Subject: Standard-size servo for our online shop

Hello,

We sell radio-control spares online and want our own standard-size servo for cars and boats. We expect 50,000 a year. Most returns today are for water inside, stripped gears or a lug broken in the post. It should survive spray, a short dunk and a 1 m drop in its bag. Buyers also twist the horn by hand, which must not ruin the position feedback. They should be able to change the gears at home with a small screwdriver.

It must fit existing models. The tray opening is 39.5 x 21 mm. The fixing holes take 4.5 mm rubber bushes on 48.6 x 9.6 mm centres and are open to the ends by 2.4 mm slots. We have 28 mm below the tray and 20 mm above it, horn included. Please stay under 50 g. The output needs the 25-tooth, 5.9 mm spline, 3.8 mm long, and a horn with 1.5 mm rod holes.

It runs on 4.8 to 6 V from the receiver, through a 300 mm lead with a three-way J plug, and may draw 1 A. Pulses of 0.9 to 2.1 ms should swing it about 60 degrees each way. At 6 V we need 0.38 N·m at stall, 0.12 N·m lasting and 465 degrees a second unloaded. The rod may pull 52 N briefly and 1.2 kg for long periods. Small corrections about neutral should be smooth, with no more than 0.5 degree of play at the horn.

It will retail near 50 euros, so it should leave the factory for 14 euros, packed. We understand that you have moulding, casting, sheet metal, machining, gear cutting, powder metal and electronics assembly in house or close by, and the usual catalogue suppliers.

Regards,
Product manager

# The design

Heights are in mm above the servo's base. x runs from the middle of the case towards the output.

**What the rod and the tray ask**

The worst load is 52 N on a rod 7.3 mm from the output axis: 52 × 0.0073 = 0.38 N·m, which is stall. The lasting 1.2 kg at the same radius is 11.8 N × 0.0073 = 0.086 N·m. The tray opening limits the case to about 39 x 20 mm. Water, drops and home repair decide most of the rest.

**Decisions**

1. **Upright coreless motor, 16 x 18 mm.** An iron-cored, three-pole motor pulls towards six positions a turn, or 60/270.6 = 0.22° at the horn. A coreless one has no such steps, which is worth its higher price. Its 6.8 ohm winding draws 6/6.8 = 0.88 A at stall. Standing up, it drives plain spur gears.

2. **Four spur stages, 270.6:1.** After 5% supply loss the motor gives 2.19 mN·m. At about 65% efficiency the output has 2.19 × 270.6 × 0.65 = 385 mN·m. Unloaded, 22,000 rpm less 4% drag gives 468°/s. Three stages would save a gear, but the last pair, 13:42, already fills the case. The other 83.7:1 in two stages needs 9.15:1 each, and 11 teeth against 101 at module 0.285 makes a 28.8 mm wheel in a 17.3 mm room.

3. **Gears folded onto two pins.** In a row, the four centre distances add up to 36.1 mm before any wheel's radius is counted. Instead the first and third gears share a pin at x = -0.75, and the second runs above the motor at x = -9.3. The motor then stands only 19 mm from the output. Wheels that cross lie 0.5 mm apart.

4. **Plastic gears where the load allows.** Stall puts 0.38/0.00798 = 48 N on the last mesh. Estimated root stresses, still to be tested, are 26, 48 and 67 MPa in the first, second and third gears. Plain nylon serves the first, and glass-filled nylon the other two. The output gear, at about 100 MPa, is 316 stainless steel, because its shaft also stands out in the wet. A full metal train would be stronger but works against the price.

5. **Two ball bearings on the output.** The rod pulls 7.55 mm above the upper bearing, and the bearings are 7 mm apart. The upper one carries 52 × (1 + 7.55/7) = 108 N from the rod. The lower one carries 56 N, plus about 44 N from the teeth when the rod is on the label side. Both static ratings are to be confirmed with the supplier. A plain upper bush at a friction of 0.2 would waste 0.2 × 108 × 0.003 = 0.065 N·m, a sixth of the torque.

6. **Potentiometer and analog amplifier.** A magnetic sensor and a processor would avoid wear, but the simpler pair suits the price. The potentiometer sits under the output, and a sprung acetal insert couples it to the gear without play. Its travel is 200°. A steel pin in the output gear meets ribs in the top case at 90° each way, leaving 10° unused at each end.

7. **Three-piece case in PA6-GF30.** Aluminium would cool the motor better, but weighs twice as much for the same walls and needs machining. With nylon, the lasting load must stay at a third of stall: 0.27² × 6.8 = 0.5 W in the winding, against 0.84² × 6.8 = 4.8 W at stall after supply losses. The lugs are 2.1 mm thick and part of the top case. A 52 N pull across the case, 15.8 mm above their undersides, puts 43 N on a hole. With a 5 mm lever, that bends half a lug to 43 × 5/6.3 = 34 MPa.

8. **Seals set by hard stops.** Both seams have the same outline, so one gasket serves both. The screw posts meet when it is squeezed from 0.95 to 0.7 mm, however hard the screws are driven. The gasket runs outside the screws, so each head has its own ring. Another ring seals the shaft, and a rubber grommet grips the lead.

9. **A lid that comes off by hand.** Each bearing is pressed in by its outer ring only, and the lid grips the long gear pin lightly. The inner rings slide on a 5.99 mm journal and a 4.98 mm boss. Four cross-recess screws from below hold all three case pieces.

**Making**

- **Case pieces:** injection moulded, with 0.5° draft on the outer walls of the top and middle cases. The top case parts at the lugs' undersides.
- **Plastic gears:** injection moulded, with teeth and bore in the same half of the tool so that they run true. Gates are sunk off the thrust faces.
- **Output gear:** metal injection moulded with teeth, spline and slot. Bearing seats and thread are machined afterwards.
- **Motor pinion:** brass, turned, broached and hobbed.
- **Horn and drive insert:** moulded acetal.
- **Gaskets and grommet:** transfer moulded in silicone and nitrile.
- **Label and foam pad:** die cut.
- **Board:** FR4, 0.8 mm, with an M51660L amplifier and four MOSFETs.
- **Bought:** motor, potentiometer, bearings, hardened pins, stop pin, screws, rings, lead and plug.

**Wires**

Three lead cores run through the grommet to the board. Two wires go to the motor and three to the potentiometer, the latter with slack so that the board swings out. No wire crosses a moving joint.

**Assembly and service**

1. Press both gear pins into the middle case.
2. Press the pinion onto the motor. Fit the motor from below with two screws, then the potentiometer with one.
3. Drop on the first gear.
4. Press stop pin, insert and lower bearing into the output gear, and key it onto the potentiometer.
5. Add the second and third gears, with grease.
6. Lay the upper gasket. Fit shaft ring and upper bearing into the top case and push it on.
7. Thread and solder the lead, connect the other wires and trim neutral. Lay in board and grommet.
8. Fit the bottom cover with its gasket and foam pad, then the four screws with their rings.
9. Fit label, horn and horn screw.

To change gears, the owner removes the horn and the four case screws and lifts the lid. The same screws free the bottom cover, so its gasket must be reseated too.

**Check against the brief**

- **Tray opening:** the rigid case, 38.6 x 19.8, passes. The lead's soft boot reaches 40.3 mm from the far wall, so it must go through first at a tilt, or be squeezed. To be tested.
- **Fixing holes and rod holes:** met, to the sizes given.
- **Spline:** met, with 25 teeth, 5.9 mm and 3.8 mm at full depth. A lead-in ramp partly fills the tooth gaps over another 1.1 mm below, which would otherwise come off the 3.8, so the shaft is longer by that much. The horn takes it up in a 4 mm deep socket, and its disc stays low. A horn that sits 1.1 mm higher would raise the rod's load to 116 N on the upper bearing and 64 N on the lower. Fit with other horns is to be tested.
- **Height:** met below the lugs' undersides, with 25.2 of 28 mm. Above them, 18.0 of 20 mm to the horn screw's head leaves 2.0 mm for the bushes to lift the servo, so the thickness of their flanges must be checked.
- **Mass:** met, 42 g against 50 g.
- **Lead and plug:** met, 300 mm with a J plug.
- **Supply of 1 A:** missed in a reversal. Stall draws 0.85 A, amplifier included, but a reversal at full speed can briefly ask for nearly twice that. The board needs a current limiter set between 0.85 and 1 A; what it takes from the stall torque must be worked out.
- **Pulse range and 60° swing:** to be tested. The amplifier's connections and circuit values must be proved on the first board.
- **Stall torque and speed:** 0.385 N·m and 468°/s calculated, with almost no margin. At 4.8 V it comes to 0.31 N·m and 375°/s. To be tested.
- **Lasting torque and rod pull:** to be tested for heat. A jammed rod would keep 4.8 W in the winding, with a risk of burns, so when a stall lasts the limiter must also hold the winding itself, not just the lead, to 0.27 A. The lasting 0.12 N·m needs 0.84 × 0.12/0.385 = 0.26 A of that at the estimated efficiency, so the limit must be checked on the first servos.
- **Brief 52 N pull:** to be tested. All twelve holes lie on one circle, 7.3 mm from the axis, where stall holds 0.38/0.0073 = 52 N. In straight rows of three, the outer holes would lie 8.05 mm out and hold only 0.38/0.00805 = 47 N. The lugs' 34 MPa leaves out the notch at their roots, which are drawn sharp. The pull bends one side's lugs up and the other's down, so they need fillets above and below, the lower ones within the tray's 0.45 mm of clearance at each end. The peak stress must then be worked out for damp nylon. The bearing ratings need confirming.
- **Play of 0.5°:** missed. The teeth alone give 0.34°, and the third gear's 0.05 mm bore play, levered about its input mesh, adds 0.05 × (1 + 2.47/6.84)/7.98 rad = 0.49°. With every fit pushed over, the estimate is 1.3°. This is the price of moulded bores that run free. The fits may add only 0.16°, and the lower bearing's 0.02 mm of play on its moulded boss takes 0.02/7.98 rad = 0.14° of that. So the second and third gears need ground metal bushes, the bearings less play and the lower one a ground metal boss; whether that is enough must be worked out. Would the buyer accept 1.3° at this price?
- **Smooth neutral:** to be tested; the motor adds no steps.
- **Twisted horn:** the stops act before the feedback's ends. Their strength against a hard twist is to be tested.
- **Stripped gears:** not shown. The third gear's 67 MPa at stall must be set against the fatigue strength of warm, damp PA6-GF30, with a crash through the rod on top. If it falls short, that gear must be metal.
- **Water and drop:** to be tested.
- **Home gear change:** missed in one point. The horn screw is an M2, which takes the same small cross driver (PH0) as the case screws; an M2.5 would need a PH1 as well. But the motor pinion is pressed on, so it changes only with the motor, which is soldered in. The motor needs a plug on the board, where room must be found for it and for the limiter. No bearing need be pressed if a spare output gear comes with its own fitted.
- **50,000 a year:** to be tested in a pilot run.
- **14 euros:** not costed. Moulded case and gears, the shared gasket, the near-net output gear and the analog control serve it. The limiter, the motor's plug and any metal bushes add to the cost and must be counted in.

The model below doesn't yet have the limiter, the motor's plug, the lugs' fillets or the closer fits against play. All of them, and the buyer's answer on play, must come before its release.

design.py (build123d, millimetres) builds the pieces and their assembly, and ends with product, the parts list, where each made piece names the folder of its shop programs. Its other words: bodies: what moves as one, the first standing still; joins: how the copies of a body hold; joints: a tree, each at 0 in the pose drawn; stops: copies that meet at the end of a range; couples: gears, screws, belts and cables; cables: drawn only; order: each copy with the way it comes from, and how far; show: about six seconds of the product at work; yearly: how many are made in a year; spec: the ratings, loads, sizes and flows of such a product; drives: what moves each axis; tools: tool points with their payload; tolerances: datums, sizes and fits that matter, by piece. Part 1 of 2:

FILE: design.py
"""Standard-size analog servo: coreless motor, four spur stages, two ball bearings, sealed three-piece case."""
import math

from build123d import *


# Case. It is widest at the lugs' undersides and tapers by its draft from there.
CASE_L = 38.6
CASE_W = 19.8
CASE_H = 34.5
CORNER_R = 1.1
EDGE_R = 0.6
DRAFT = 0.5
SEAM_Z = 22.7
BASE_SEAM_Z = 2.2
BASE_EDGE_R = 0.8
BASE_LEAN = 6
SEAM_BREAK = 0.12  # each skirt's outer edge, which makes the seam a fine groove
WALL = 1.05  # at the seams
ROOF = 1.1
FLOOR = 1.0
DECK = 1.2
DECK_TOP_Z = 21.6
RIB = 0.9
LEAD_IN = 0.3
INNER_R = 0.4

# Shoulder, label panel, pad and turret of the top case
SHOULDER_LOW_Z = 31.0
SHOULDER_Z = 33.4
KNEE_X = -2.5
END_CHAMFER = 2.0
PANEL_FOOT_X = -15.8
PANEL_FRONT_X = -13.7
PANEL_REAR_X = -1.0
PANEL_FRONT_Z = 34.0
PANEL_W = 17.8
PANEL_LEAN = 9
PANEL_EDGE_R = 0.3
PANEL_HOLLOW_X = (-14.3, -13.1)  # at its foot and at its ceiling
PANEL_HOLLOW_W = 14.6
BOSS_X = -1.2
BOSS_R = 2.1
BOSS_GAP = 0.4
PAD_X = (-0.2, 18.3)
PAD_W = 17.4
PAD_Z = 34.2
PAD_R = 0.7
PAD_LEAN = 4
PAD_EDGE_R = 0.25
TURRET_R = (7.5, 6.2)
PIP_CIRCLE_R = 8.1
PIP_ANGLES = (30, 60, 120, 150)
PIP_D = 0.8
PIP_H = 0.2
LABEL_X = -7.4
LABEL_L = 9.2
LABEL_W = 14.4
LABEL_T = 0.1
LABEL_R = 0.5
LABEL_PLAY = 0.2

# Lugs, for the standard servo's mounting pattern
LUG_Z = 25.2
LUG_T = 2.1
LUG_SPAN = 53.6
LUG_W = 17.2
LUG_R = 0.7
LUG_EDGE_R = 0.2
MOUNT_X = 48.6
MOUNT_Y = 9.6
MOUNT_D = 4.5
MOUNT_SLOT = 2.4
LUG_RIB = (4.0, 1.4, 1.0)

# Seams: a gasket of 50 Shore A stands between a skirt of one piece and a rim of the next
GASKET = (0.5, 0.95)  # width and free height, squeezed by 26%
SKIRT = 0.4
GLAND_W = 0.72
GLAND_H = 0.7
RIM_W = 0.9
RIM_H = 0.9  # of the bottom cover
LIP_H = 0.6  # of the middle case, above its gland

# Case screws, thread-forming
SCREW_X = 16.7
SCREW_Y = 7.3
SCREW_D = 1.7
SCREW_L = 28
SCREW_HEAD = (3.5, 1.3)
SCREW_SEAT_Z = 1.35
SCREW_CLEAR = 1.8
SCREW_PILOT = 1.45
POST_R = 2.0
SCREW_RING = (1.7, 0.5)
SCREW_GLAND = (2.9, 0.4)
NOTCH_R = 2.0  # the cover's corners are cut back this far round each screw

# Gear train: (module, pinion's teeth, wheel's teeth, wheel's face, thinning of its teeth in modules), 270.6 : 1 in all
# At stall the roots bear 26 MPa in the first gear, 48 in the second, 67 in the third and 100 in the output gear.
# The fast stages have room for the swell of nylon; the slow ones are close, for little play at the horn.
STAGE_1 = (0.3, 10, 47, 1.0, 0.2)
STAGE_2 = (0.285, 11, 49, 1.3, 0.18)
STAGE_3 = (0.285, 12, 48, 2.6, 0.06)
STAGE_4 = (0.38, 13, 42, 3.6, 0.04)
PRESSURE_ANGLE = 20
SHIFT = 0.4  # pinions plus, wheels minus
PINION_THINNING = 0.04  # of a module
PINION_ADDENDUM = 0.95  # leaves a third of a module at the tips
WHEEL_ADDENDUM = 0.8  # keeps the tips out of the pinions' roots; the contact ratio is 1.24 or more
ROOT_ROUND = 0.25  # of a module: the round root ends this far above the root circle
CASE_GAP = 0.3  # between a wheel and the case
WHEEL_GAP = 0.5  # between wheels that pass over each other: end play takes 0.3 of it at most, and tilt 0.12
END_PLAY = 0.1  # at each end of each gear
GATE_WELL = (1.2, 0.3)  # diameter and depth: it sinks the stub of a pin gate
FIRST_GATE_R = 3
SECOND_GATE_R = 5
# Pin holes and bores are formed by ground core pins, and held within 0.02.
LONG_PIN = (1.5, 13)
SHORT_PIN = (1.2, 8)
PIN_PLAY = 0.03  # in both cases
PIN_CRUSH = 0.01  # of each of three flats in the middle case's holes and the long pin's upper one: they centre and hold the pin over the hole's scatter, and don't split the boss
PIN_SLOT = 0.1  # the short pin's hole in the top case is this much longer along the case, for unlike shrinkage
BORE_PLAY = 0.05  # of each gear on its pin
PIN_BOSS_R = 1.6
DOME_R = 2.9
DOME_T = 0.9
DOME_BOSS_H = 2.6
DOME_GAP = 0.1  # the first gear drops past the dome's flat side
HUB_R = 4.2
HUB_T = 1.2
WEB_R = (2.2, 5.3)
WEB_DEPTH = 1.0
HUB_SINK = 0.3  # the third gear's thrust face lies this far under its rim
TIP_ROOM = 0.25  # between the output gear's tips and the screw posts

# Axes
OUTPUT_X = 9.7
MIDDLE_X = OUTPUT_X - STAGE_4[0] * (STAGE_4[1] + STAGE_4[2]) / 2
MOTOR_X = MIDDLE_X - STAGE_1[0] * (STAGE_1[1] + STAGE_1[2]) / 2
TRAVEL = 90  # each way, to the stops; pulses of 0.9 to 2.1 ms command about 60 of it

# Output shaft with the 25-tooth standard servo spline
# Each bearing is pressed in by its outer ring and slides in its bore, so that no fitting force passes through the balls.
UPPER_BEARING = (6, 10, 2.5)  # MR106
LOWER_BEARING = (5, 8, 2.5)  # MR85ZZ
SEAT_GRIP = 0.03  # the upper bearing in its moulded seat: it takes 0.003 of the 0.008 to 0.013 of radial play
POCKET_GRIP = 0.005  # the lower bearing in its turned seat: it takes 0.004
JOURNAL_PLAY = 0.01
BOSS_PLAY = 0.02
JOURNAL_D = UPPER_BEARING[0] - JOURNAL_PLAY
POCKET_D = LOWER_BEARING[1] - POCKET_GRIP
RACE = 0.45
COLLAR_D = 6.5
SHAFT_FLOAT = 0.15  # between collar and upper bearing, so that the closed case puts no thrust on the bearings
BOSS_SHOULDER_D = 5.7
BOSS_RIB_H = 1.5
RELIEF = (6.8, 0.2)
SHAFT_RING = (6, 1.0)
SHAFT_GLAND = (7.65, 1.2)  # squeezes the ring by 17%: the shaft only swings, and slowly
GLAND_MOUTH_D = 8.1
RAMP_ANGLE = 20  # from the spline's roots up to the journal: the lead-in for ring and bearing
SHAFT_HOLE_D = 6.2
TURRET_LID = 0.55
SPLINE_TEETH = 25
SPLINE_D = 5.9
SPLINE_L = 3.8  # at full depth, above the ramp
SPLINE_MODULE = 0.22
SPLINE_ANGLE = 30
SPLINE_SHIFT = 0.5
SHAFT_L = 15.6
SHAFT_CHAMFER = 0.2
STOP_PIN = (2, 6)  # slotted spring pin ISO 8752, in an H12 hole
STOP_PIN_WALL = 0.4
STOP_PIN_SLOT = 0.24
STOP_R = 5.7
STOP_OUT = 3.0
STOP_RIB = (1.2, 2.9)  # thickness and height
STOP_BUTTRESS = (3.0, 1.0)  # behind each rib, in line with the pin's push
INSERT = (5.0, 3.6, 2.1)
INSERT_GRIP = 0.04  # at its round ends
INSERT_RELIEF = 0.2  # behind each side wall, which is a spring of about 700 N/mm
JAW_L = 1.2  # a jaw in the middle of each side wall
BLADE_GRIP = 0.03  # 10 N a jaw on the potentiometer's flats: the feedback has no play, and about 5 N pushes it on

# Horn
HORN_D = 20.5
HORN_T = 1.8
HORN_TOP_Z = 41.9
HORN_HUB_D = 9.2
HORN_SOCKET_H = 4.0
HORN_FLOOR = 0.8
HORN_GRIP = 0.02  # on each tooth's thickness and over the tips; the screw draws the horn home
HORN_EDGE_R = 0.1
HORN_WELL_D = (5.3, 5.8)  # at its floor and at its mouth
HORN_RING_D = (7.3, 6.7)  # at its foot and at its top
HORN_RING_H = 0.6
HORN_GROOVE_D = 8.9
HORN_GROOVE_DEPTH = 0.9
HORN_RIBS = 8
HORN_RIB_W = 0.4
HORN_HOLE_D = 1.5
HORN_ROW_R = 7.3
HORN_HOLES = 12
HORN_SCREW = (2, 6, 4.0, 1.6)  # ISO 7045 M2 x 6: thread, length, head's diameter and height; it takes PH0, as the case screws do
HORN_SCREW_PITCH = 0.4
HORN_SCREW_CLEAR = 2.2

# Coreless motor, 6 V, 6.8 ohm, 22000 rpm, 2.3 mN m and 0.88 A at stall
MOTOR_Z = 19.8  # its front face
MOTOR_D = 16
MOTOR_CAN_L = 16.5
MOTOR_L = 18
MOTOR_CAN_T = 0.6
MOTOR_FLANGE = 2.4
MOTOR_NOSE = (4, 0.8)
NOSE_PLAY = 0.03  # in its pilot bore, which is closed all round
MOTOR_SHAFT_D = 1.5
MOTOR_TUBE = (3.6, 2.8, 12.2)
MOTOR_BUSH_L = 2
MOTOR_MAGNET = (12.4, 8.6)
MOTOR_WINDING = (14.2, 13.0, 10.6)
MOTOR_PLATE_T = 1.0
MOTOR_COMMUTATOR = (2.8, 1.8)
MOTOR_CAP = (1.0, 5.0)  # thickness, diameter of its boss
MOTOR_AIR = 0.4
MOTOR_BRUSH = (5.5, 0.15, 0.8)
MOTOR_TAG = (2.5, 4.5, 1.2, 0.3)  # x and y from the axis, width, thickness
MOTOR_SCREW = (1.6, 4, 3.2, 1.3)  # ISO 7045 M1.6 x 4
MOTOR_SCREW_Y = 5
MOTOR_SCREW_CLEAR = 1.8
MOTOR_PAD_R = 1.9
MOTOR_SEAT_R = 3.8
MOTOR_PLAY = 0.2
PINION_H = 2.2
PINION_GRIP = 0.02  # the press fit alone carries the motor's torque; the bore is broached to H6
PINION_CHAMFER = 0.1

# Potentiometer, 5 kilohm linear, 200 deg
POT = (11, 4.2)
POT_BUSH = (4.4, 0.9)
POT_SHAFT_D = 3
POT_BLADE = 1.5
POT_EAR = (7.4, 4.4, 1.2)  # hole's distance from the axis, width, thickness; it bears 35 N on the shaft
POT_PIN = (4.2, 2.5, 0.6, 1.5)  # distance from the axis, pitch, size, length below the back plate
POT_SCREW = (1.7, 5, 3.2, 1.4)  # pan head tapping screw 1.7 x 5
POT_PLAY = 0.1
POT_RIB = (8, 2.5)

# Board and its pad
BOARD_Z = 5.5
BOARD_T = 0.8
BOARD_X = (0.1, 17.1)
BOARD_W = 16.9
BOARD_NOTCH_R = 2.2  # round each screw
BOARD_TAB = (-2.0, -2.0, -4.8)  # under the amplifier's end: its x, and the y at which its slope starts and ends
BOARD_R = 0.6
LEDGE_X = (3, 12.5)
LEDGE_Y = 7.7
PARTITION_Z = 4.8
PARTITION_NOTCH = (-1.9, 15)  # the amplifier passes beyond this y and under this z
AMPLIFIER = (19, 2.8, 8.3)  # M51660L, a zigzag in-line package that stands on the board
AMPLIFIER_PLACE = Location((7.15, -4.75, 0), (0, 0, 8))  # it lies aslant between motor and screw post
AMPLIFIER_PINS = (14, 1.27, 2.54)  # count, pitch, distance of the two rows
LEAD_PAD_ROW = (13.0, 2.4)  # middle of each row of wire holes; no soldered joint lies over the lead
POT_PAD_ROW = (3.35, 6.7)
MOTOR_PAD_ROW = (8.9, 6.7)
MOTOR_PAD_PITCH = 3.5  # one hole over each leg of the bridge
WIRE_PITCH = 2.0
WIRE_HOLE_D = 0.8
FOAM = (8, 6, 3)
FOAM_R = 1
FOAM_X = 7.5
FOAM_Y = 1.4  # clear of the soldered joints
FOAM_SQUEEZE = 0.33
FOAM_RIBS = 3

# Lead, grommet and plug (J type, three ways at 2.54 mm)
LEAD_D = 1.2
WIRE_D = 0.8
SLACK_R = 2.4  # bends of the potentiometer's wires
SLACK_Y = 1.2
LEAD_Z = 4.6
GROMMET_NECK_W = 5.6
GROMMET_NECK_Z = 6.1
GROMMET_LIP = 0.8
GROMMET_BOOT_L = 2.0
GROMMET_HOLE_D = 1.05
GROMMET_WEB = 0.5
GROMMET_GRIP = 0.15  # a side, in its notch
PLUG = (15, 7.8, 2.7)
PLUG_PITCH = 2.54
PLUG_KEY = (11, 0.8, 0.8)
PLUG_EAR = (1.3, 1.6)
PLUG_BEVEL = (9.4, 0.7)
PLUG_MOUTH = (1.5, 1.0, 0.8)  # funnel, hole, depth
PLUG_CHAMBER = 1.8
PLUG_CONTACT = (1.4, 0.7, 11)
LOOP_R = 5.8  # the lead of 300 is drawn about 60 long
LOOP_X = 9
PLUG_X = 21

# Heights and places that follow from the sizes above
SLOPE = math.tan(math.radians(DRAFT))
POST_Z = SEAM_Z + GLAND_H
DECK_Z = DECK_TOP_Z - DECK
RIM_Z = POST_Z + LIP_H
HOLE_MID_Z = (POST_Z + BASE_SEAM_Z + RIM_H) / 2
FIRST_Z = DECK_TOP_Z + CASE_GAP
SECOND_Z = FIRST_Z + STAGE_1[3] + WHEEL_GAP
OUTPUT_Z = SECOND_Z + STAGE_2[3] + WHEEL_GAP
THIRD_Z = OUTPUT_Z
HUB_TOP_Z = OUTPUT_Z + STAGE_4[3]
THIRD_WHEEL_Z = HUB_TOP_Z + WHEEL_GAP
THIRD_HUB_Z = THIRD_WHEEL_Z + STAGE_3[3] - HUB_SINK
BEARING_Z = THIRD_WHEEL_Z + STAGE_3[3] + CASE_GAP
SECOND_TOP_Z = BEARING_Z - END_PLAY
COLLAR_Z = BEARING_Z - SHAFT_FLOAT
GLAND_Z = BEARING_Z + UPPER_BEARING[2]
TURRET_Z = GLAND_Z + SHAFT_GLAND[1] + TURRET_LID
SHAFT_TOP_Z = OUTPUT_Z + SHAFT_L
HORN_Z = SHAFT_TOP_Z - HORN_SOCKET_H
INSERT_Z = OUTPUT_Z + LOWER_BEARING[2] + RELIEF[1]
PINION_Z = SECOND_Z - PINION_H
DOME_CEILING_Z = SECOND_Z + 0.4
DOME_BOSS_Z = DOME_CEILING_Z + DOME_T + DOME_BOSS_H
SHORT_PIN_Z = DOME_BOSS_Z - 2
LONG_PIN_Z = MOTOR_Z + 0.4
FOAM_Z = BOARD_Z - FOAM[2] * (1 - FOAM_SQUEEZE)
POT_SEAT_Z = DECK_Z - POT[1]
POT_BACK_Z = POT_SEAT_Z - POT_EAR[2]
POT_SCREW_X = OUTPUT_X - POT_EAR[0]
PARTITION_X = MOTOR_X + MOTOR_D / 2 + MOTOR_PLAY + RIB / 2
THREAD_DEPTH = HORN_SCREW[1] - HORN_FLOOR + 0.7
DRILL_DEPTH = THREAD_DEPTH + 0.7
MAGNET_END = -MOTOR_TUBE[2] + MOTOR_NOSE[1]
PLATE_END = MAGNET_END - MOTOR_AIR - MOTOR_PLATE_T
CAP_TOP = MOTOR_CAP[0] - MOTOR_CAN_L
SHAFT_END = MOTOR_CAP[0] - MOTOR_L
PLUG_Y = 4 * LOOP_R
PANEL_TILT = math.degrees(math.atan2(CASE_H - PANEL_FRONT_Z, BOSS_X + BOSS_R - PANEL_FRONT_X))
LABEL_Z = PANEL_FRONT_Z + (LABEL_X - PANEL_FRONT_X) * math.tan(math.radians(PANEL_TILT)) - LABEL_T
LABEL_PLACE = Location((LABEL_X, 0, LABEL_Z), (0, -PANEL_TILT, 0))
CORNERS = [(sx, sy) for sx in (-1, 1) for sy in (-1, 1)]
SCREWS = [(sx * SCREW_X, sy * SCREW_Y) for sx, sy in CORNERS]
MOTOR_SCREWS = [(MOTOR_X, side * MOTOR_SCREW_Y) for side in (-1, 1)]
LEAD_PADS = [(LEAD_PAD_ROW[0], LEAD_PAD_ROW[1] + k * WIRE_PITCH) for k in (-1, 0, 1)]
POT_PADS = [(POT_PAD_ROW[0] + k * WIRE_PITCH, POT_PAD_ROW[1]) for k in (-1, 0, 1)]
MOTOR_PADS = [(MOTOR_PAD_ROW[0] + side * MOTOR_PAD_PITCH / 2, MOTOR_PAD_ROW[1]) for side in (-1, 1)]
AMPLIFIER_PADS = [tuple((AMPLIFIER_PLACE * Pos((k - (AMPLIFIER_PINS[0] - 1) / 2) * AMPLIFIER_PINS[1], (k % 2 - 0.5) * AMPLIFIER_PINS[2])).position)[:2] for k in range(AMPLIFIER_PINS[0])]
RATIOS = [stage[2] / stage[1] for stage in (STAGE_1, STAGE_2, STAGE_3, STAGE_4)]
SPLINE_ROOT_R = SPLINE_MODULE * (SPLINE_TEETH / 2 + SPLINE_SHIFT - 1.25)
RAMP_SLOPE = math.tan(math.radians(RAMP_ANGLE))
RAMP_L = (JOURNAL_D / 2 - SPLINE_ROOT_R) / RAMP_SLOPE  # over this length it partly fills the tooth gaps
UP = (Align.CENTER, Align.CENTER, Align.MIN)
DOWN = (Align.CENTER, Align.CENTER, Align.MAX)


def level(z):
    return Plane.XY.offset(z)


def taper_at(z):
    """How far the case's wall has drawn in at height z."""
    return abs(z - LUG_Z) * SLOPE


def outline(z, inset=0.0, radius=None):
    """The case's section at height z. Inset outlines turn their corners about the screws."""
    edge = inset + taper_at(z)
    with BuildSketch(level(z)) as section:
        RectangleRounded(CASE_L - 2 * edge, CASE_W - 2 * edge, radius or (CASE_W / 2 - SCREW_Y - edge if inset else CORNER_R))
    return section.sketch


def seam(z, inset):
    """An outline of the lower seam, set at height z: both seams share it, and so their gasket."""
    return Pos(0, 0, z - BASE_SEAM_Z) * outline(BASE_SEAM_Z, inset)


def corner_blocks(z, radius):
    """The four corners of the case, each reaching radius past its screw."""
    size = 8
    with BuildSketch(level(z)) as blocks:
        with Locations(*[(sx * (SCREW_X - radius + size / 2), sy * (SCREW_Y - radius + size / 2)) for sx, sy in CORNERS]):
            RectangleRounded(size, size, radius)
    return blocks.sketch


def chamber(z, height):
    """The room inside the case's walls and screw posts, from the seam at height z."""
    with BuildPart() as room:
        extrude(seam(z, WALL), height, taper=DRAFT)
        extrude(corner_blocks(z, POST_R), height, taper=-DRAFT, mode=Mode.SUBTRACT)
        upright = [e for e in room.edges() if e.bounding_box().size.Z > height / 2]
        fillet([e for e in upright if abs(e.center().X) > SCREW_X + POST_R / 2 or abs(e.center().Y) > SCREW_Y + POST_R / 2], INNER_R)
    return room.part


def tray(z):
    """What lies inside the bottom cover's rim at height z, less a pad round each screw."""
    with BuildSketch(level(z)) as floor:
        add(seam(0, SKIRT + GLAND_W + RIM_W))
        add(corner_blocks(0, NOTCH_R + RIB), mode=Mode.SUBTRACT)
    return floor.sketch


def gear_well(z):
    """What lies inside the middle case's rim and screw posts at height z."""
    with BuildSketch(level(z)) as floor:
        add(seam(0, SKIRT + GLAND_W + RIM_W))
        add(corner_blocks(0, POST_R), mode=Mode.SUBTRACT)
    return floor.sketch


def pinion_tip(stage):
    return stage[0] * (stage[1] / 2 + SHIFT + PINION_ADDENDUM)


def wheel_tip(stage):
    return stage[0] * (stage[2] / 2 - SHIFT + WHEEL_ADDENDUM)


def toothed(z, module, teeth, shift, tip, thinning, phase=0.0, angle=PRESSURE_ANGLE, root=None):
    """An involute gear's outline at height z, with round roots; a tooth points to +x, turned on by phase pitches."""
    alpha, pitch = math.radians(angle), module * teeth / 2
    base = pitch * math.cos(alpha)
    root = root or pitch + module * (shift - 1.25)
    start = max(base, root + ROOT_ROUND * module)
    involute = lambda a: math.tan(a) - a
    half = lambda r: (math.pi / 2 + 2 * shift * math.tan(alpha) - thinning) / teeth + involute(alpha) - involute(math.acos(base / max(r, base)))
    at = lambda r, a: (r * math.cos(a), r * math.sin(a))
    step, radii = 2 * math.pi / teeth, (start, (start + tip) / 2, tip)
    edges = []
    for k in range(teeth):
        mid = (k + phase) * step
        for side in (-1, 1):
            edges.append(Edge.make_three_point_arc(*(at(r, mid + side * half(r)) for r in radii)))
        edges.append(Edge.make_three_point_arc(at(tip, mid - half(tip)), at(tip, mid), at(tip, mid + half(tip))))
        edges.append(Edge.make_three_point_arc(at(start, mid + half(start)), at(root, mid + step / 2), at(start, mid + step - half(start))))
    face = Face(Wire(edges))
    with BuildSketch(level(z)) as gear:
        add(face if face.normal_at().Z > 0 else -face)
    return gear.sketch


def pinion(z, stage, mesh=0):
    """A tooth points to the mesh, which lies at that angle from +x."""
    return toothed(z, stage[0], stage[1], SHIFT, pinion_tip(stage), PINION_THINNING, phase=stage[1] * mesh / 360 % 1)


def wheel(z, stage, mesh=180):
    """A gap points to the mesh."""
    return toothed(z, stage[0], stage[2], -SHIFT, wheel_tip(stage), stage[4], phase=(stage[2] * mesh / 360 + 0.5) % 1)


def revolved(*points):
    """A half section (radius, height) for turning about z."""
    with BuildSketch(Plane.XZ) as half:
        Polygon(*points, align=None)
    return half.sketch


def side_profile(*points):
    """An outline (x, z) for extruding across the case."""
    with BuildSketch(Plane.XZ) as side:
        Polygon(*points, align=None)
    return side.sketch


def shoulder(inset=0.0):
    """The top case seen from the side: a slope, a level part and a chamfer."""
    end, rise = CASE_L / 2, (SHOULDER_Z - SHOULDER_LOW_Z) / (KNEE_X + CASE_L / 2)
    top, turn = SHOULDER_Z - inset, end - END_CHAMFER - inset * math.tan(math.pi / 8)
    return side_profile((-end - 1, 0), (end + 1, 0), (end + 1, top - (end + 1 - turn)), (turn, top), (KNEE_X, top), (-end - 1, SHOULDER_LOW_Z - inset - rise))


def label_panel():
    """The raised, bevelled panel under the label, with the half-round boss over the middle pin."""
    foot, rear = SHOULDER_LOW_Z, BOSS_X + BOSS_R
    spread = (CASE_H - foot) * math.tan(math.radians(PANEL_LEAN))
    with BuildPart() as panel:
        with BuildSketch(level(foot)):
            with Locations(((PANEL_FOOT_X - 1 + PANEL_REAR_X) / 2, 0)):
                Rectangle(PANEL_REAR_X - PANEL_FOOT_X + 1, PANEL_W)
            with Locations((BOSS_X, 0)):
                Circle(BOSS_R + spread)
        extrude(amount=CASE_H - foot + 0.2, taper=PANEL_LEAN)
        top = CASE_H + math.tan(math.radians(PANEL_TILT))
        extrude(side_profile((PANEL_FOOT_X - 0.4, foot), (rear + 1, foot), (rear + 1, top), (PANEL_FRONT_X, PANEL_FRONT_Z)), CASE_W, both=True, mode=Mode.INTERSECT)
        fillet([e for e in panel.edges() if e.center().Z > foot + 0.5 and e.center().X < KNEE_X], PANEL_EDGE_R)
    return panel.part


def turret_pad():
    foot = SHOULDER_Z - ROOF
    with BuildPart() as pad:
        with BuildSketch(level(foot)):
            with Locations((sum(PAD_X) / 2, 0)):
                RectangleRounded(PAD_X[1] - PAD_X[0], PAD_W, PAD_R)
        extrude(amount=PAD_Z - foot, taper=PAD_LEAN)
        fillet(pad.edges().group_by(Axis.Z)[-1], PAD_EDGE_R)
        with Locations((BOSS_X, 0, foot)):
            Cone(BOSS_R + BOSS_GAP, BOSS_R + BOSS_GAP + (PAD_Z - foot) * math.tan(math.radians(PAD_LEAN)), PAD_Z - foot, align=UP, mode=Mode.SUBTRACT)
    return pad.part


def lugs():
    """Both slotted mounting lugs, each with its rib."""
    with BuildPart() as plate:
        with BuildSketch(level(LUG_Z)):
            RectangleRounded(LUG_SPAN, LUG_W, LUG_R)
        extrude(amount=LUG_T)
        fillet(plate.edges().group_by(Axis.Z)[-1], LUG_EDGE_R)
        with BuildSketch(level(LUG_Z)):
            with GridLocations(MOUNT_X, MOUNT_Y, 2, 2):
                Circle(MOUNT_D / 2)
            with GridLocations(LUG_SPAN, MOUNT_Y, 2, 2):
                Rectangle(MOUNT_D, MOUNT_SLOT)
        extrude(amount=LUG_T, mode=Mode.SUBTRACT)
        with BuildSketch(level(LUG_Z + LUG_T)):
            RectangleRounded(CASE_L + 2 * LUG_RIB[0], LUG_RIB[1], LEAD_IN)
        extrude(amount=LUG_RIB[2], taper=3)
        fillet(plate.edges().group_by(Axis.Z)[-1], LUG_EDGE_R)
    return plate.part


def top_case_room():
    """The gear chamber, with the seats for bearing, seal, pins and screws."""
    ceiling, seat_r = SHOULDER_Z - ROOF, (UPPER_BEARING[1] - SEAT_GRIP) / 2
    with BuildPart() as room:
        add(chamber(SEAM_Z, CASE_H - SEAM_Z))
        swing = wheel_tip(STAGE_4) + TIP_ROOM
        with BuildSketch(level(POST_Z)):  # the screw posts make way for the output gear
            with Locations((OUTPUT_X, 0)):
                Circle(swing)
        extrude(amount=CASE_H - POST_Z, taper=DRAFT)
        with Locations(*[(x, y, POST_Z) for x, y in SCREWS]):  # the posts are cored up to the roof
            Cone(SCREW_PILOT / 2 + 0.03, SCREW_PILOT / 2 - 0.08, CASE_H - POST_Z, align=UP)
            Cone(SCREW_D / 2 + 0.1, SCREW_PILOT / 2, LEAD_IN, align=UP)
        extrude(shoulder(ROOF), CASE_W, both=True, mode=Mode.INTERSECT)
        under_panel = PANEL_FRONT_Z - ROOF  # the panel is cored from inside
        foot, rear = SHOULDER_LOW_Z - ROOF, KNEE_X - 0.2
        extrude(side_profile((PANEL_HOLLOW_X[0], foot), (rear, foot), (rear, under_panel + 0.3), (PANEL_HOLLOW_X[1], under_panel)), PANEL_HOLLOW_W / 2, both=True)
        with Locations((OUTPUT_X, 0, BEARING_Z)):  # bearing boss
            Cylinder(seat_r + ROOF, 3, align=UP, mode=Mode.SUBTRACT)
        with Locations((MIDDLE_X, 0, THIRD_HUB_Z + END_PLAY), (MOTOR_X, 0, BEARING_Z)):  # pin bosses
            Cylinder(PIN_BOSS_R, 3, align=UP, mode=Mode.SUBTRACT)
        stop_y = STOP_R - STOP_PIN[0] / 2
        stop_x = OUTPUT_X - (STOP_PIN[0] + STOP_RIB[0]) / 2
        with BuildSketch(level(ceiling - STOP_RIB[1])):  # stop ribs
            with Locations(*[(stop_x, side * (stop_y + CASE_W / 2) / 2) for side in (-1, 1)]):
                Rectangle(STOP_RIB[0], CASE_W / 2 - stop_y)
            with Locations((stop_x, -STOP_R), (stop_x, STOP_R)):
                Rectangle(*STOP_BUTTRESS, align=(Align.MAX, Align.CENTER))
        extrude(amount=STOP_RIB[1] + ROOF, mode=Mode.SUBTRACT)
        gland_top = GLAND_Z + SHAFT_GLAND[1]
        bore = revolved((0, BEARING_Z - 0.1), (seat_r + LEAD_IN + 0.1, BEARING_Z - 0.1), (seat_r, BEARING_Z + LEAD_IN), (seat_r, GLAND_Z), (GLAND_MOUTH_D / 2, GLAND_Z),
                        (SHAFT_GLAND[0] / 2, GLAND_Z + LEAD_IN), (SHAFT_GLAND[0] / 2, gland_top), (SHAFT_HOLE_D / 2, gland_top), (SHAFT_HOLE_D / 2, TURRET_Z + 1), (0, TURRET_Z + 1))
        revolve(Pos(OUTPUT_X, 0) * bore, Axis((OUTPUT_X, 0, 0), (0, 0, 1)))
        long_d, short_d = LONG_PIN[0] + PIN_PLAY, SHORT_PIN[0] + PIN_PLAY
        with BuildSketch(level(THIRD_HUB_Z + END_PLAY)):
            with Locations((MIDDLE_X, 0)):
                Circle(long_d / 2)
                RegularPolygon(LONG_PIN[0] / 2 - PIN_CRUSH, 3, major_radius=False, mode=Mode.INTERSECT)
        extrude(amount=LONG_PIN_Z + LONG_PIN[1] - THIRD_HUB_Z)
        with Locations((MIDDLE_X, 0, THIRD_HUB_Z + END_PLAY)):
            Cone(long_d / 2 + 0.2, long_d / 2 - 0.05, 0.25, align=UP)
        with BuildSketch(level(BEARING_Z)):
            with Locations((MOTOR_X, 0)):
                SlotOverall(short_d + PIN_SLOT, short_d)
        extrude(amount=SHORT_PIN_Z + SHORT_PIN[1] - SECOND_TOP_Z)
        with Locations((MOTOR_X, 0, BEARING_Z)):
            Cone(short_d / 2 + 0.2, short_d / 2 - 0.05, 0.25, align=UP)
        extrude(seam(SEAM_Z, SKIRT), GLAND_H)
    return room.part


def make_top_case():
    with BuildPart() as case:
        extrude(outline(LUG_Z), CASE_H - LUG_Z, taper=DRAFT)
        extrude(shoulder(), CASE_W, both=True, mode=Mode.INTERSECT)
        fillet([e for e in case.edges() if e.bounding_box().min.Z > LUG_Z + 1 and not (abs(e.center().Y) < 0.1 and abs(e.center().X) < CASE_L / 2 - 1)], EDGE_R)
        extrude(outline(LUG_Z), LUG_Z - SEAM_Z, dir=(0, 0, -1), taper=DRAFT)
        chamfer(case.edges().group_by(Axis.Z)[0], SEAM_BREAK)
        add(label_panel())
        with Locations(LABEL_PLACE):
            Box(LABEL_L + LABEL_PLAY, LABEL_W + LABEL_PLAY, 1, align=UP, mode=Mode.SUBTRACT)
        add(turret_pad())
        with Locations((OUTPUT_X, 0, PAD_Z)):
            Cone(*TURRET_R, TURRET_Z - PAD_Z, align=UP)
        fillet(case.edges().group_by(Axis.Z)[-1], EDGE_R)
        with Locations(*[(OUTPUT_X + PIP_CIRCLE_R * math.cos(math.radians(a)), side * PIP_CIRCLE_R * math.sin(math.radians(a)), PAD_Z) for a in PIP_ANGLES for side in (-1, 1)]):
            Cone(PIP_D / 2, PIP_D / 2 - PIP_H, PIP_H, align=UP)
        add(lugs())
        add(top_case_room(), mode=Mode.SUBTRACT)
    return case.part


def dome_flat():
    """What is cut off the dome and its boss, so that the first gear drops straight on its pin; it opens the dome to the mesh."""
    x, height = MIDDLE_X - wheel_tip(STAGE_1) - DOME_GAP, DOME_BOSS_Z - DECK_TOP_Z
    with BuildPart() as cut:
        extrude(side_profile((x, DECK_TOP_Z), (x + DOME_R, DECK_TOP_Z), (x + DOME_R, DOME_BOSS_Z), (x - height * SLOPE, DOME_BOSS_Z)), DOME_R + 1, both=True)
    return cut.part


def dome_room():
    """The motor's pilot bore through the deck, which goes on as the pinion's room in the dome."""
    r, c = (MOTOR_NOSE[0] + NOSE_PLAY) / 2, 0.15
    with BuildPart() as room:
        with Locations((MOTOR_X, 0, MOTOR_Z)):
            Cylinder(r, DOME_CEILING_Z - MOTOR_Z, align=UP)
            Cone(r + c, r, c, align=UP)
        add(dome_flat(), mode=Mode.SUBTRACT)
    return room.part


def middle_case_room():
    """Motor pocket and electronics bay."""
    depth = DECK_Z - BASE_SEAM_Z
    bay = chamber(BASE_SEAM_Z, depth)
    with BuildPart() as room:
        add(bay)
        fillet(room.edges().group_by(Axis.Z)[-1], INNER_R / 2)
        extrude(outline(BASE_SEAM_Z, WALL), RIM_H, taper=DRAFT)  # the posts end on the bottom cover's rim
        with BuildSketch(level(PARTITION_Z)):  # wall of the motor's pocket, notched for the amplifier
            with Locations((PARTITION_X, 0)):
                Rectangle(RIB - 0.1, CASE_W)
        extrude(amount=depth, taper=-DRAFT, mode=Mode.SUBTRACT)
        with BuildSketch(level(PARTITION_Z)):
            with Locations((PARTITION_X, PARTITION_NOTCH[0])):
                Rectangle(2 * RIB, CASE_W, align=(Align.CENTER, Align.MAX))
        notch = extrude(amount=PARTITION_NOTCH[1] - PARTITION_Z, taper=DRAFT, mode=Mode.PRIVATE)
        add(notch & bay)
        with BuildSketch(level(BOARD_Z + BOARD_T)):  # ledges for the board
            with Locations(*[(x, side * (LEDGE_Y + 1)) for x in LEDGE_X for side in (-1, 1)]):
                Rectangle(RIB - 0.1, 2)
        extrude(amount=depth, taper=-DRAFT, mode=Mode.SUBTRACT)
        with BuildSketch(level(MOTOR_Z)):  # the motor's seat and the middle pin's boss
            with Locations((MOTOR_X, 0)):
                Circle(MOTOR_SEAT_R)
            with Locations(*MOTOR_SCREWS):
                Circle(MOTOR_PAD_R)
            with Locations((MIDDLE_X, 0)):
                Circle(PIN_BOSS_R)
        extrude(amount=DECK, mode=Mode.SUBTRACT)
        with Locations(*[(OUTPUT_X, side * (POT[0] + POT_PLAY + RIB) / 2, DECK_Z) for side in (-1, 1)]):  # ribs that clock the potentiometer
            Box(POT_RIB[0], RIB, POT_RIB[1], align=DOWN, mode=Mode.SUBTRACT)
        with BuildSketch(level(POT_SEAT_Z)):  # its screw's boss, tied to the pocket's wall
            with Locations((POT_SCREW_X, 0)):
                Circle(POT_EAR[0] - POT[0] / 2 - POT_PLAY)
            with Locations((PARTITION_X, 0)):
                Rectangle(POT_SCREW_X - PARTITION_X, RIB, align=(Align.MIN, Align.CENTER))
        extrude(amount=POT[1] + 0.1, taper=-DRAFT, mode=Mode.SUBTRACT)
        with Locations((POT_SCREW_X, 0, POT_SEAT_Z)):
            Cone(SCREW_PILOT / 2 + 0.02, SCREW_PILOT / 2 - 0.03, POT_SCREW[1] - POT_EAR[2] + 0.7, align=UP)
            Cone(SCREW_D / 2 + 0.1, SCREW_PILOT / 2, LEAD_IN, align=UP)
        extrude(outline(BASE_SEAM_Z, SKIRT), GLAND_H)
    return room.part


def make_middle_case():
    boss_top, shoulder_r, seat_r = OUTPUT_Z + LOWER_BEARING[2] - 0.1, BOSS_SHOULDER_D / 2, (LOWER_BEARING[0] - BOSS_PLAY) / 2
    with BuildPart() as case:
        extrude(outline(SEAM_Z), SEAM_Z - BASE_SEAM_Z, dir=(0, 0, -1), taper=DRAFT)
        chamfer(case.edges().group_by(Axis.Z)[0], SEAM_BREAK)
        add(middle_case_room(), mode=Mode.SUBTRACT)
        extrude(seam(SEAM_Z, SKIRT + GLAND_W), RIM_Z - SEAM_Z)  # the rim that locates the top case
        chamfer(case.edges().group_by(Axis.Z)[-1], 0.2)
        extrude(gear_well(DECK_TOP_Z), RIM_Z - DECK_TOP_Z, mode=Mode.SUBTRACT)
        extrude(corner_blocks(POST_Z, POST_R + LEAD_IN), LIP_H, mode=Mode.SUBTRACT)
        # hollow boss for the lower bearing, with its ribs
        axis = Axis((OUTPUT_X, 0, 0), (0, 0, 1))
        revolve(Pos(OUTPUT_X, 0) * revolved((0, DECK_TOP_Z), (shoulder_r + 0.03, DECK_TOP_Z), (shoulder_r, OUTPUT_Z), (seat_r, OUTPUT_Z), (seat_r, boss_top - LEAD_IN),
                                            (seat_r - 0.15, boss_top), (0, boss_top)), axis)
        with Locations((OUTPUT_X, 0, DECK_TOP_Z)):
            Box(RIB, 2 * (SCREW_Y + 1), BOSS_RIB_H, align=UP)
            Box(SCREW_X + 1 - OUTPUT_X, RIB, BOSS_RIB_H, align=(Align.MIN, Align.CENTER, Align.MIN))
        bush_r, bore_r = (POT_BUSH[0] + POT_PLAY / 2) / 2, (POT_SHAFT_D + POT_PLAY) / 2
        revolve(Pos(OUTPUT_X, 0) * revolved((0, DECK_Z), (bush_r + 0.2, DECK_Z), (bush_r, DECK_Z + 0.2), (bush_r, DECK_Z + POT_BUSH[1] + 0.1), (bore_r + 0.06, DECK_Z + POT_BUSH[1] + 0.4),
                                            (bore_r, boss_top), (0, boss_top)), axis, mode=Mode.SUBTRACT)
        # dome over the motor's pinion, and the seats of both pins
        with Locations((MOTOR_X, 0, DECK_TOP_Z)):
            Cone(DOME_R + 0.03, DOME_R, DOME_CEILING_Z + DOME_T - DECK_TOP_Z, align=UP)
        with Locations((MOTOR_X, 0, DOME_BOSS_Z)):
            Cylinder(PIN_BOSS_R, DOME_BOSS_H, align=DOWN)
        add(dome_flat(), mode=Mode.SUBTRACT)
        add(dome_room(), mode=Mode.SUBTRACT)
        with Locations((MIDDLE_X, 0, DECK_TOP_Z)):
            Cylinder(PIN_BOSS_R, CASE_GAP - END_PLAY, align=UP)
        for x, d, top, end in ((MIDDLE_X, LONG_PIN[0], FIRST_Z - END_PLAY, LONG_PIN_Z), (MOTOR_X, SHORT_PIN[0], DOME_BOSS_Z, SHORT_PIN_Z)):
            with BuildSketch(level(end)):
                with Locations((x, 0)):
                    Circle((d + PIN_PLAY) / 2)
                    RegularPolygon(d / 2 - PIN_CRUSH, 3, major_radius=False, mode=Mode.INTERSECT)
            extrude(amount=top - end, mode=Mode.SUBTRACT)
            with Locations((x, 0, top)):
                Cone(d / 2 - 0.05, d / 2 + 0.1, 0.15, align=DOWN, mode=Mode.SUBTRACT)
        with Locations(*[(x, y, DECK_TOP_Z) for x, y in MOTOR_SCREWS]):
            Cylinder(MOTOR_SCREW_CLEAR / 2, DECK_TOP_Z - MOTOR_Z, align=DOWN, mode=Mode.SUBTRACT)
        # screw holes, cored from both ends
        half = POST_Z - HOLE_MID_Z
        with Locations(*[(x, y, HOLE_MID_Z) for x, y in SCREWS]):
            Cone(SCREW_CLEAR / 2, SCREW_CLEAR / 2 + half * SLOPE, half, align=UP, mode=Mode.SUBTRACT)
            Cone(SCREW_CLEAR / 2 + half * SLOPE, SCREW_CLEAR / 2, half, align=DOWN, mode=Mode.SUBTRACT)
        extrude(grommet_neck(0), -3, mode=Mode.SUBTRACT)
    return case.part


def grommet_neck(grip):
    """The notch for the lead in the middle case's end wall."""
    with BuildSketch(Plane.YZ.offset(CASE_L / 2)) as notch:
        with Locations((0, BASE_SEAM_Z)):
            Trapezoid(GROMMET_NECK_W + 2 * grip, GROMMET_NECK_Z + grip - BASE_SEAM_Z, 87, align=(Align.CENTER, Align.MIN))
        fillet(notch.vertices().group_by(Axis.Y)[-1], 1)
    return notch.sketch


def make_bottom_cover():
    with BuildPart() as cover:
        extrude(outline(BASE_SEAM_Z), BASE_SEAM_Z, dir=(0, 0, -1), taper=BASE_LEAN)
        fillet(cover.edges().group_by(Axis.Z)[0], BASE_EDGE_R)
        extrude(corner_blocks(0, NOTCH_R), SCREW_SEAT_Z, mode=Mode.SUBTRACT)
        extrude(outline(BASE_SEAM_Z, SKIRT + GLAND_W), RIM_H)
        chamfer(cover.edges().group_by(Axis.Z)[-1], 0.1)
        extrude(tray(FLOOR), BASE_SEAM_Z + RIM_H - FLOOR, mode=Mode.SUBTRACT)
        fillet(cover.edges().filter_by_position(Axis.Z, FLOOR - 0.01, FLOOR + 0.01).filter_by(Plane.XY), LEAD_IN)
        with BuildSketch(level(FOAM_Z)):  # ribs that carry the foam pad
            with Locations((FOAM_X, FOAM_Y)):
                with GridLocations(0, (FOAM[1] - RIB) / (FOAM_RIBS - 1), 1, FOAM_RIBS):
                    RectangleRounded(FOAM[0], RIB - 0.1, LEAD_IN)
        extrude(amount=FLOOR - FOAM_Z, taper=-1)
        with Locations(*[(x, y, SCREW_SEAT_Z) for x, y in SCREWS]):
            Cylinder(SCREW_CLEAR / 2, BASE_SEAM_Z, align=UP, mode=Mode.SUBTRACT)
            Cylinder(SCREW_GLAND[0] / 2, SCREW_GLAND[1], align=UP, mode=Mode.SUBTRACT)
    return cover.part


def gear_bore(d, z0, z1):
    """A gear's bore, with a lead-in at each end."""
    r, c = d / 2, 0.1
    return revolved((0, z0), (r + c, z0), (r, z0 + c), (r, z1 - c), (r + c, z1), (0, z1))


def make_first_gear():
    top, (well_d, well_depth) = THIRD_Z - END_PLAY - FIRST_Z, GATE_WELL
    with BuildPart() as gear:
        extrude(wheel(0, STAGE_1), STAGE_1[3])
        extrude(pinion(STAGE_1[3], STAGE_2, mesh=180), top - STAGE_1[3])
        revolve(gear_bore(LONG_PIN[0] + BORE_PLAY, 0, top), Axis.Z, mode=Mode.SUBTRACT)
        with PolarLocations(FIRST_GATE_R, 3):
            Cone(well_d / 2, well_d / 2 - 0.1, well_depth, align=UP, mode=Mode.SUBTRACT)
    return gear.part


def make_second_gear():
    hub_top, top, sleeve = HUB_TOP_Z - SECOND_Z, SECOND_TOP_Z - SECOND_Z, DOME_BOSS_Z + END_PLAY - SECOND_Z
    hollow, (well_d, well_depth) = DOME_R + 0.35, GATE_WELL
    with BuildPart() as gear:
        extrude(wheel(0, STAGE_2, mesh=0), STAGE_2[3])
        with Locations((0, 0, STAGE_2[3])):
            Cone(HUB_R + 0.05, HUB_R - 0.05, hub_top - STAGE_2[3], align=UP)
        fillet(gear.edges().group_by(Axis.Z)[-1], EDGE_R)
        fillet([e for e in gear.edges().filter_by(GeomType.CIRCLE) if abs(e.radius - HUB_R - 0.05) < 0.01], INNER_R)
        extrude(pinion(hub_top, STAGE_3), top - hub_top)
        revolve(revolved((0, 0), (hollow + 0.1, 0), (hollow, hub_top - HUB_T - LEAD_IN), (hollow - LEAD_IN, hub_top - HUB_T), (PIN_BOSS_R, hub_top - HUB_T), (PIN_BOSS_R, sleeve), (0, sleeve)),
                Axis.Z, mode=Mode.SUBTRACT)  # the hub covers the dome
        revolve(gear_bore(SHORT_PIN[0] + BORE_PLAY, sleeve, top), Axis.Z, mode=Mode.SUBTRACT)
        with PolarLocations(SECOND_GATE_R, 3):
            Cone(well_d / 2, well_d / 2 - 0.1, well_depth, align=UP, mode=Mode.SUBTRACT)
    return gear.part


def make_third_gear():
    under, hub = THIRD_WHEEL_Z - THIRD_Z, THIRD_HUB_Z - THIRD_Z
    face = under + STAGE_3[3]
    with BuildPart() as gear:
        extrude(pinion(0, STAGE_4), under)
        extrude(wheel(under, STAGE_3), STAGE_3[3])
        revolve(revolved((0, hub), (WEB_R[0], hub), (WEB_R[0] + LEAD_IN, face - WEB_DEPTH), (WEB_R[1] - LEAD_IN, face - WEB_DEPTH), (WEB_R[1], face), (0, face)), Axis.Z, mode=Mode.SUBTRACT)
        revolve(gear_bore(LONG_PIN[0] + BORE_PLAY, 0, hub), Axis.Z, mode=Mode.SUBTRACT)
    return gear.part


def make_motor_pinion():
    with BuildPart() as gear:
        extrude(pinion(0, STAGE_1), PINION_H)
        Cylinder((MOTOR_SHAFT_D - PINION_GRIP) / 2, PINION_H, align=UP, mode=Mode.SUBTRACT)
        chamfer(gear.faces().sort_by(Axis.Z)[-1].inner_wires()[0].edges(), PINION_CHAMFER)
    return gear.part


def spline(z, grip=0.0, root=None):
    """The 25-tooth standard servo spline; grip makes it the horn's socket."""
    return toothed(z, SPLINE_MODULE, SPLINE_TEETH, SPLINE_SHIFT, (SPLINE_D - grip) / 2, grip / SPLINE_MODULE, angle=SPLINE_ANGLE, root=root)


def make_output_gear():
    collar_top, spline_z = COLLAR_Z - OUTPUT_Z, SHAFT_L - SPLINE_L - RAMP_L
    pocket_r, core_r = POCKET_D / 2, (HORN_SCREW[0] - HORN_SCREW_PITCH) / 2
    with BuildPart() as gear:
        extrude(wheel(0, STAGE_4), STAGE_4[3])
        Cylinder(COLLAR_D / 2, collar_top, align=UP)
        Cylinder(JOURNAL_D / 2, spline_z, align=UP)
        extrude(spline(spline_z), SHAFT_L - spline_z)
        ramp_r = SPLINE_ROOT_R - 0.05
        with Locations((0, 0, spline_z)):  # lead-in for ring and bearing
            Cone(JOURNAL_D / 2, ramp_r, (JOURNAL_D / 2 - ramp_r) / RAMP_SLOPE, align=UP)
        r = SPLINE_D / 2
        revolve(revolved((r - SHAFT_CHAMFER, SHAFT_L), (r + SHAFT_CHAMFER, SHAFT_L - 2 * SHAFT_CHAMFER), (r + SHAFT_CHAMFER, SHAFT_L)), Axis.Z, mode=Mode.SUBTRACT)
        floor = LOWER_BEARING[2] + RELIEF[1]
        revolve(revolved((0, 0), (pocket_r + SHAFT_CHAMFER, 0), (pocket_r, SHAFT_CHAMFER), (pocket_r, LOWER_BEARING[2]), (RELIEF[0] / 2, LOWER_BEARING[2]), (RELIEF[0] / 2, floor), (0, floor)),
                Axis.Z, mode=Mode.SUBTRACT)  # seat of the lower bearing
        with BuildSketch(level(floor)):  # slot for the drive insert
            SlotOverall(INSERT[0], INSERT[1])
        extrude(amount=INSERT[2], mode=Mode.SUBTRACT)
        thread_z, drill_z = SHAFT_L - THREAD_DEPTH, SHAFT_L - DRILL_DEPTH
        revolve(revolved((0, drill_z - 0.6 * core_r), (core_r, drill_z), (core_r, thread_z), (HORN_SCREW[0] / 2, thread_z), (HORN_SCREW[0] / 2, SHAFT_L), (0, SHAFT_L)), Axis.Z, mode=Mode.SUBTRACT)
        with Locations((STOP_R, 0, STAGE_4[3])):  # the stop pin stands on its hole's floor
            Cylinder(STOP_PIN[0] / 2, STOP_PIN[1] - STOP_OUT, align=DOWN, mode=Mode.SUBTRACT)
            Cone(STOP_PIN[0] / 2, STOP_PIN[0] / 2 + SHAFT_CHAMFER, LEAD_IN, align=DOWN, mode=Mode.SUBTRACT)
    return gear.part


def pot_blade(z, play=0.0):
    with BuildSketch(level(z)) as blade:
        Circle((POT_SHAFT_D + play) / 2)
        Rectangle(2 * POT_SHAFT_D, POT_BLADE + play, mode=Mode.INTERSECT)
    return blade.sketch


def make_drive_insert():
    """Its round ends grip the output gear's slot; its side walls stand free, and spring two jaws onto the potentiometer's flats."""
    length, width, height = INSERT
    wall, jaw = POT_BLADE / 2 + POT_PLAY, (POT_BLADE - BLADE_GRIP) / 2
    with BuildPart() as insert:
        with BuildSketch():
            SlotOverall(length + INSERT_GRIP, width + INSERT_GRIP)
            Rectangle(2 * length, width - 2 * INSERT_RELIEF, mode=Mode.INTERSECT)
        extrude(amount=height)
        chamfer(insert.edges().group_by(Axis.Z)[-1], SHAFT_CHAMFER)
        extrude(pot_blade(0, 2 * POT_PLAY), height, mode=Mode.SUBTRACT)
        chamfer(insert.faces().sort_by(Axis.Z)[0].inner_wires()[0].edges(), SHAFT_CHAMFER)
        with BuildSketch(Plane.YZ):
            Polygon((wall, SHAFT_CHAMFER), (wall, height), (jaw, height), (jaw, SHAFT_CHAMFER + LEAD_IN), align=None)
            mirror(about=Plane.YZ)
        extrude(amount=JAW_L / 2, both=True)
    return insert.part

def make_horn():
    top, seat = HORN_TOP_Z - HORN_Z, HORN_SOCKET_H + HORN_FLOOR
    floor, inner, outer = top - HORN_GROOVE_DEPTH, HORN_RING_D[1] / 2 - 0.1, HORN_GROOVE_D / 2 + 0.1
    with BuildPart() as rib:  # it slopes from the ring's top down to the disc
        extrude(side_profile((inner, floor), (outer, floor), (outer, top), (inner, top + HORN_RING_H)), HORN_RIB_W / 2, both=True)
    with BuildPart() as horn:
        Cone(HORN_HUB_D / 2 - 0.1, HORN_HUB_D / 2, top - HORN_T, align=UP)
        with Locations((0, 0, top)):
            Cylinder(HORN_D / 2, HORN_T, align=DOWN)
        fillet([e for e in horn.edges().filter_by(GeomType.CIRCLE) if e.radius > HORN_D / 2 - 0.1], HORN_EDGE_R)
        fillet([e for e in horn.edges().filter_by(GeomType.CIRCLE) if abs(e.radius - HORN_HUB_D / 2) < 0.01], INNER_R)
        with Locations((0, 0, top)):  # ring groove round the screw's well, crossed by ribs
            Cone(HORN_GROOVE_D / 2 - 0.1, HORN_GROOVE_D / 2, HORN_GROOVE_DEPTH, align=DOWN, mode=Mode.SUBTRACT)
        with Locations((0, 0, floor)):
            Cone(HORN_RING_D[0] / 2, HORN_RING_D[1] / 2, HORN_GROOVE_DEPTH + HORN_RING_H, align=UP)
        with PolarLocations(0, HORN_RIBS):
            add(rib.part)
        with BuildSketch(level(top)):  # all holes at one radius, where stall holds 52 N
            with PolarLocations(HORN_ROW_R, HORN_HOLES):
                Circle(HORN_HOLE_D / 2)
        extrude(amount=-HORN_T, mode=Mode.SUBTRACT)
        with Locations((0, 0, seat)):
            Cone(HORN_WELL_D[0] / 2, HORN_WELL_D[1] / 2, top + HORN_RING_H - seat, align=UP, mode=Mode.SUBTRACT)
            Cylinder(HORN_SCREW_CLEAR / 2, HORN_FLOOR, align=DOWN, mode=Mode.SUBTRACT)
        extrude(spline(0, HORN_GRIP, root=SPLINE_D / 2 - 0.27), HORN_SOCKET_H, mode=Mode.SUBTRACT)
        Cone(SPLINE_D / 2 + 0.15, SPLINE_D / 2 - 0.35, 0.5, align=UP, mode=Mode.SUBTRACT)
    return horn.part


def make_label():
    with BuildPart() as label:
        with BuildSketch():
            RectangleRounded(LABEL_L, LABEL_W, LABEL_R)
        extrude(amount=LABEL_T)
    return label.part


def make_gasket():
    """Drawn at its free height, about z = 0; its rounded edges are the sealing lips."""
    path = seam(0, SKIRT + GLAND_W / 2).wire()
    with BuildPart() as gasket:
        with BuildSketch(Plane(path @ 0, x_dir=(0, 0, 1), z_dir=path % 0)):
            SlotOverall(GASKET[1], GASKET[0])
        sweep(path=path)
    return gasket.part


def lead_way(x):
    """The lead's three cores and their webs, drawn small so that the grommet seals and grips them."""
    with BuildSketch(Plane.YZ.offset(x)) as way:
        with Locations((0, LEAD_Z)):
            Rectangle(2 * LEAD_D, GROMMET_WEB)
            with GridLocations(LEAD_D, 0, 3, 1):
                Circle(GROMMET_HOLE_D / 2)
    return way.sketch


def make_grommet():
    """Neck in the notch, a flange inside the wall and a boot outside."""
    outer = CASE_L / 2 - taper_at(LEAD_Z) + 0.03
    inner = CASE_L / 2 - taper_at(BASE_SEAM_Z) - WALL - 0.04
    width, top, over_rim = GROMMET_NECK_W + 2 * GROMMET_LIP, GROMMET_NECK_Z + GROMMET_LIP, BASE_SEAM_Z + RIM_H
    with BuildPart() as grommet:
        extrude(Pos(outer - CASE_L / 2, 0) * grommet_neck(GROMMET_GRIP), inner - outer)
        with BuildSketch(Plane.YZ.offset(inner)):
            with Locations((0, over_rim)):
                RectangleRounded(width, top - over_rim, EDGE_R, align=(Align.CENTER, Align.MIN))
        extrude(amount=-GROMMET_LIP)
        for x, shrink in ((outer, 0), (outer + GROMMET_BOOT_L, 2 * LEAD_IN)):
            with BuildSketch(Plane.YZ.offset(x)):
                with Locations((0, LEAD_Z)):
                    RectangleRounded(width - 2 * shrink, 2 * (top - LEAD_Z) - 2 * shrink, 1)
        loft()
        extrude(outline(BASE_SEAM_Z, SKIRT), GLAND_H, mode=Mode.SUBTRACT)  # the gasket passes under it
        extrude(outline(BASE_SEAM_Z, WALL), RIM_H, mode=Mode.SUBTRACT)
        extrude(lead_way(outer), 2 * GROMMET_BOOT_L, both=True, mode=Mode.SUBTRACT)
    return grommet.part


def board_outline():
    (back, front), edge, (tab_x, slope_y, tab_y) = BOARD_X, BOARD_W / 2, BOARD_TAB
    with BuildSketch() as shape:
        Polygon((tab_x, -edge), (front, -edge), (front, edge), (back, edge), (back, slope_y), (tab_x, tab_y), align=None)
        with Locations(*[(SCREW_X + 1, side * (SCREW_Y + 1)) for side in (-1, 1)]):  # clear of the screw posts
            RectangleRounded(2 * BOARD_NOTCH_R + 2, 2 * BOARD_NOTCH_R + 2, BOARD_NOTCH_R, mode=Mode.SUBTRACT)
        fillet([v for v in shape.vertices() if v.X < SCREW_X - BOARD_NOTCH_R - 1 or abs(v.Y) > edge - 0.01], BOARD_R)
    return shape.sketch


def make_board():
    with BuildPart() as board:
        extrude(board_outline(), BOARD_T)
        with Locations(*LEAD_PADS, *POT_PADS, *MOTOR_PADS, *AMPLIFIER_PADS):
            Cylinder(WIRE_HOLE_D / 2, BOARD_T, align=UP, mode=Mode.SUBTRACT)
    return board.part


def make_foam_pad():
    with BuildPart() as pad:
        with BuildSketch():
            RectangleRounded(FOAM[0], FOAM[1], FOAM_R)
        extrude(amount=FOAM[2])
    return pad.part


# Bought parts

def tube(outside, bore, z0, z1):
    with BuildPart() as ring:
        with BuildSketch(level(z0)):
            Circle(outside / 2)
            Circle(bore / 2, mode=Mode.SUBTRACT)
        extrude(amount=z1 - z0)
    return ring.part


def make_pin(d, length):
    with BuildPart() as pin:
        Cylinder(d / 2, length, align=UP)
        chamfer(pin.edges().filter_by(GeomType.CIRCLE), d / 10)
    return pin.part


def make_stop_pin():
    d, length = STOP_PIN
    with BuildPart() as pin:
        Cylinder(d / 2, length, align=UP)
        chamfer(pin.edges().filter_by(GeomType.CIRCLE), STOP_PIN_WALL / 2)
        Cylinder(d / 2 - STOP_PIN_WALL, length, align=UP, mode=Mode.SUBTRACT)
        Box(STOP_PIN_SLOT, d, length, align=(Align.CENTER, Align.MAX, Align.MIN), mode=Mode.SUBTRACT)
    return pin.part


def make_pan_screw(d, length, head_d, head_h, point=0.0):
    """Pan head with a cross recess; point is the length of a tapping screw's tip."""
    tip = (d * 0.1, point) if point else (d * 0.38, d * 0.12)
    with BuildPart() as screw:
        with BuildSketch(Plane.XZ):
            with BuildLine():
                Polyline((0, head_h), (0, -length), (tip[0], -length), (d / 2, tip[1] - length), (d / 2, 0), (head_d / 2, 0), (head_d / 2, 0.45 * head_h))
                ThreePointArc((head_d / 2, 0.45 * head_h), (0.42 * head_d, 0.75 * head_h), (0.29 * head_d, 0.92 * head_h))
                ThreePointArc((0.29 * head_d, 0.92 * head_h), (0.15 * head_d, 0.98 * head_h), (0, head_h))
            make_face()
        revolve(axis=Axis.Z)
        for plane in (Plane.XZ, Plane.YZ):
            with BuildSketch(plane):
                Polygon((-0.1 * head_d, 0.3 * head_h), (0.1 * head_d, 0.3 * head_h), (0.28 * head_d, 1.05 * head_h), (-0.28 * head_d, 1.05 * head_h), align=None)
            extrude(amount=0.055 * head_d, both=True, mode=Mode.SUBTRACT)
    return screw.part


def make_o_ring(bore, cord):
    with BuildPart() as ring:
        Torus((bore + cord) / 2, cord / 2)
    return ring.part


def make_inner_ring(bore, outside, width):
    with BuildPart() as ring:
        add(tube(bore + 2 * RACE, bore, 0, width))
        chamfer(ring.edges().filter_by(GeomType.CIRCLE).group_by(SortBy.RADIUS)[0], 0.15)
    return ring.part


def make_outer_ring(bore, outside, width):
    """The outer ring, with balls, cage and any shields as one body"""
    with BuildPart() as ring:
        add(tube(outside, outside - 2 * RACE, 0, width))
        chamfer(ring.edges().filter_by(GeomType.CIRCLE).group_by(SortBy.RADIUS)[-1], 0.15)
        add(tube(outside - RACE, bore + 2 * RACE + 0.06, 0.15, width - 0.15))
    return ring.part
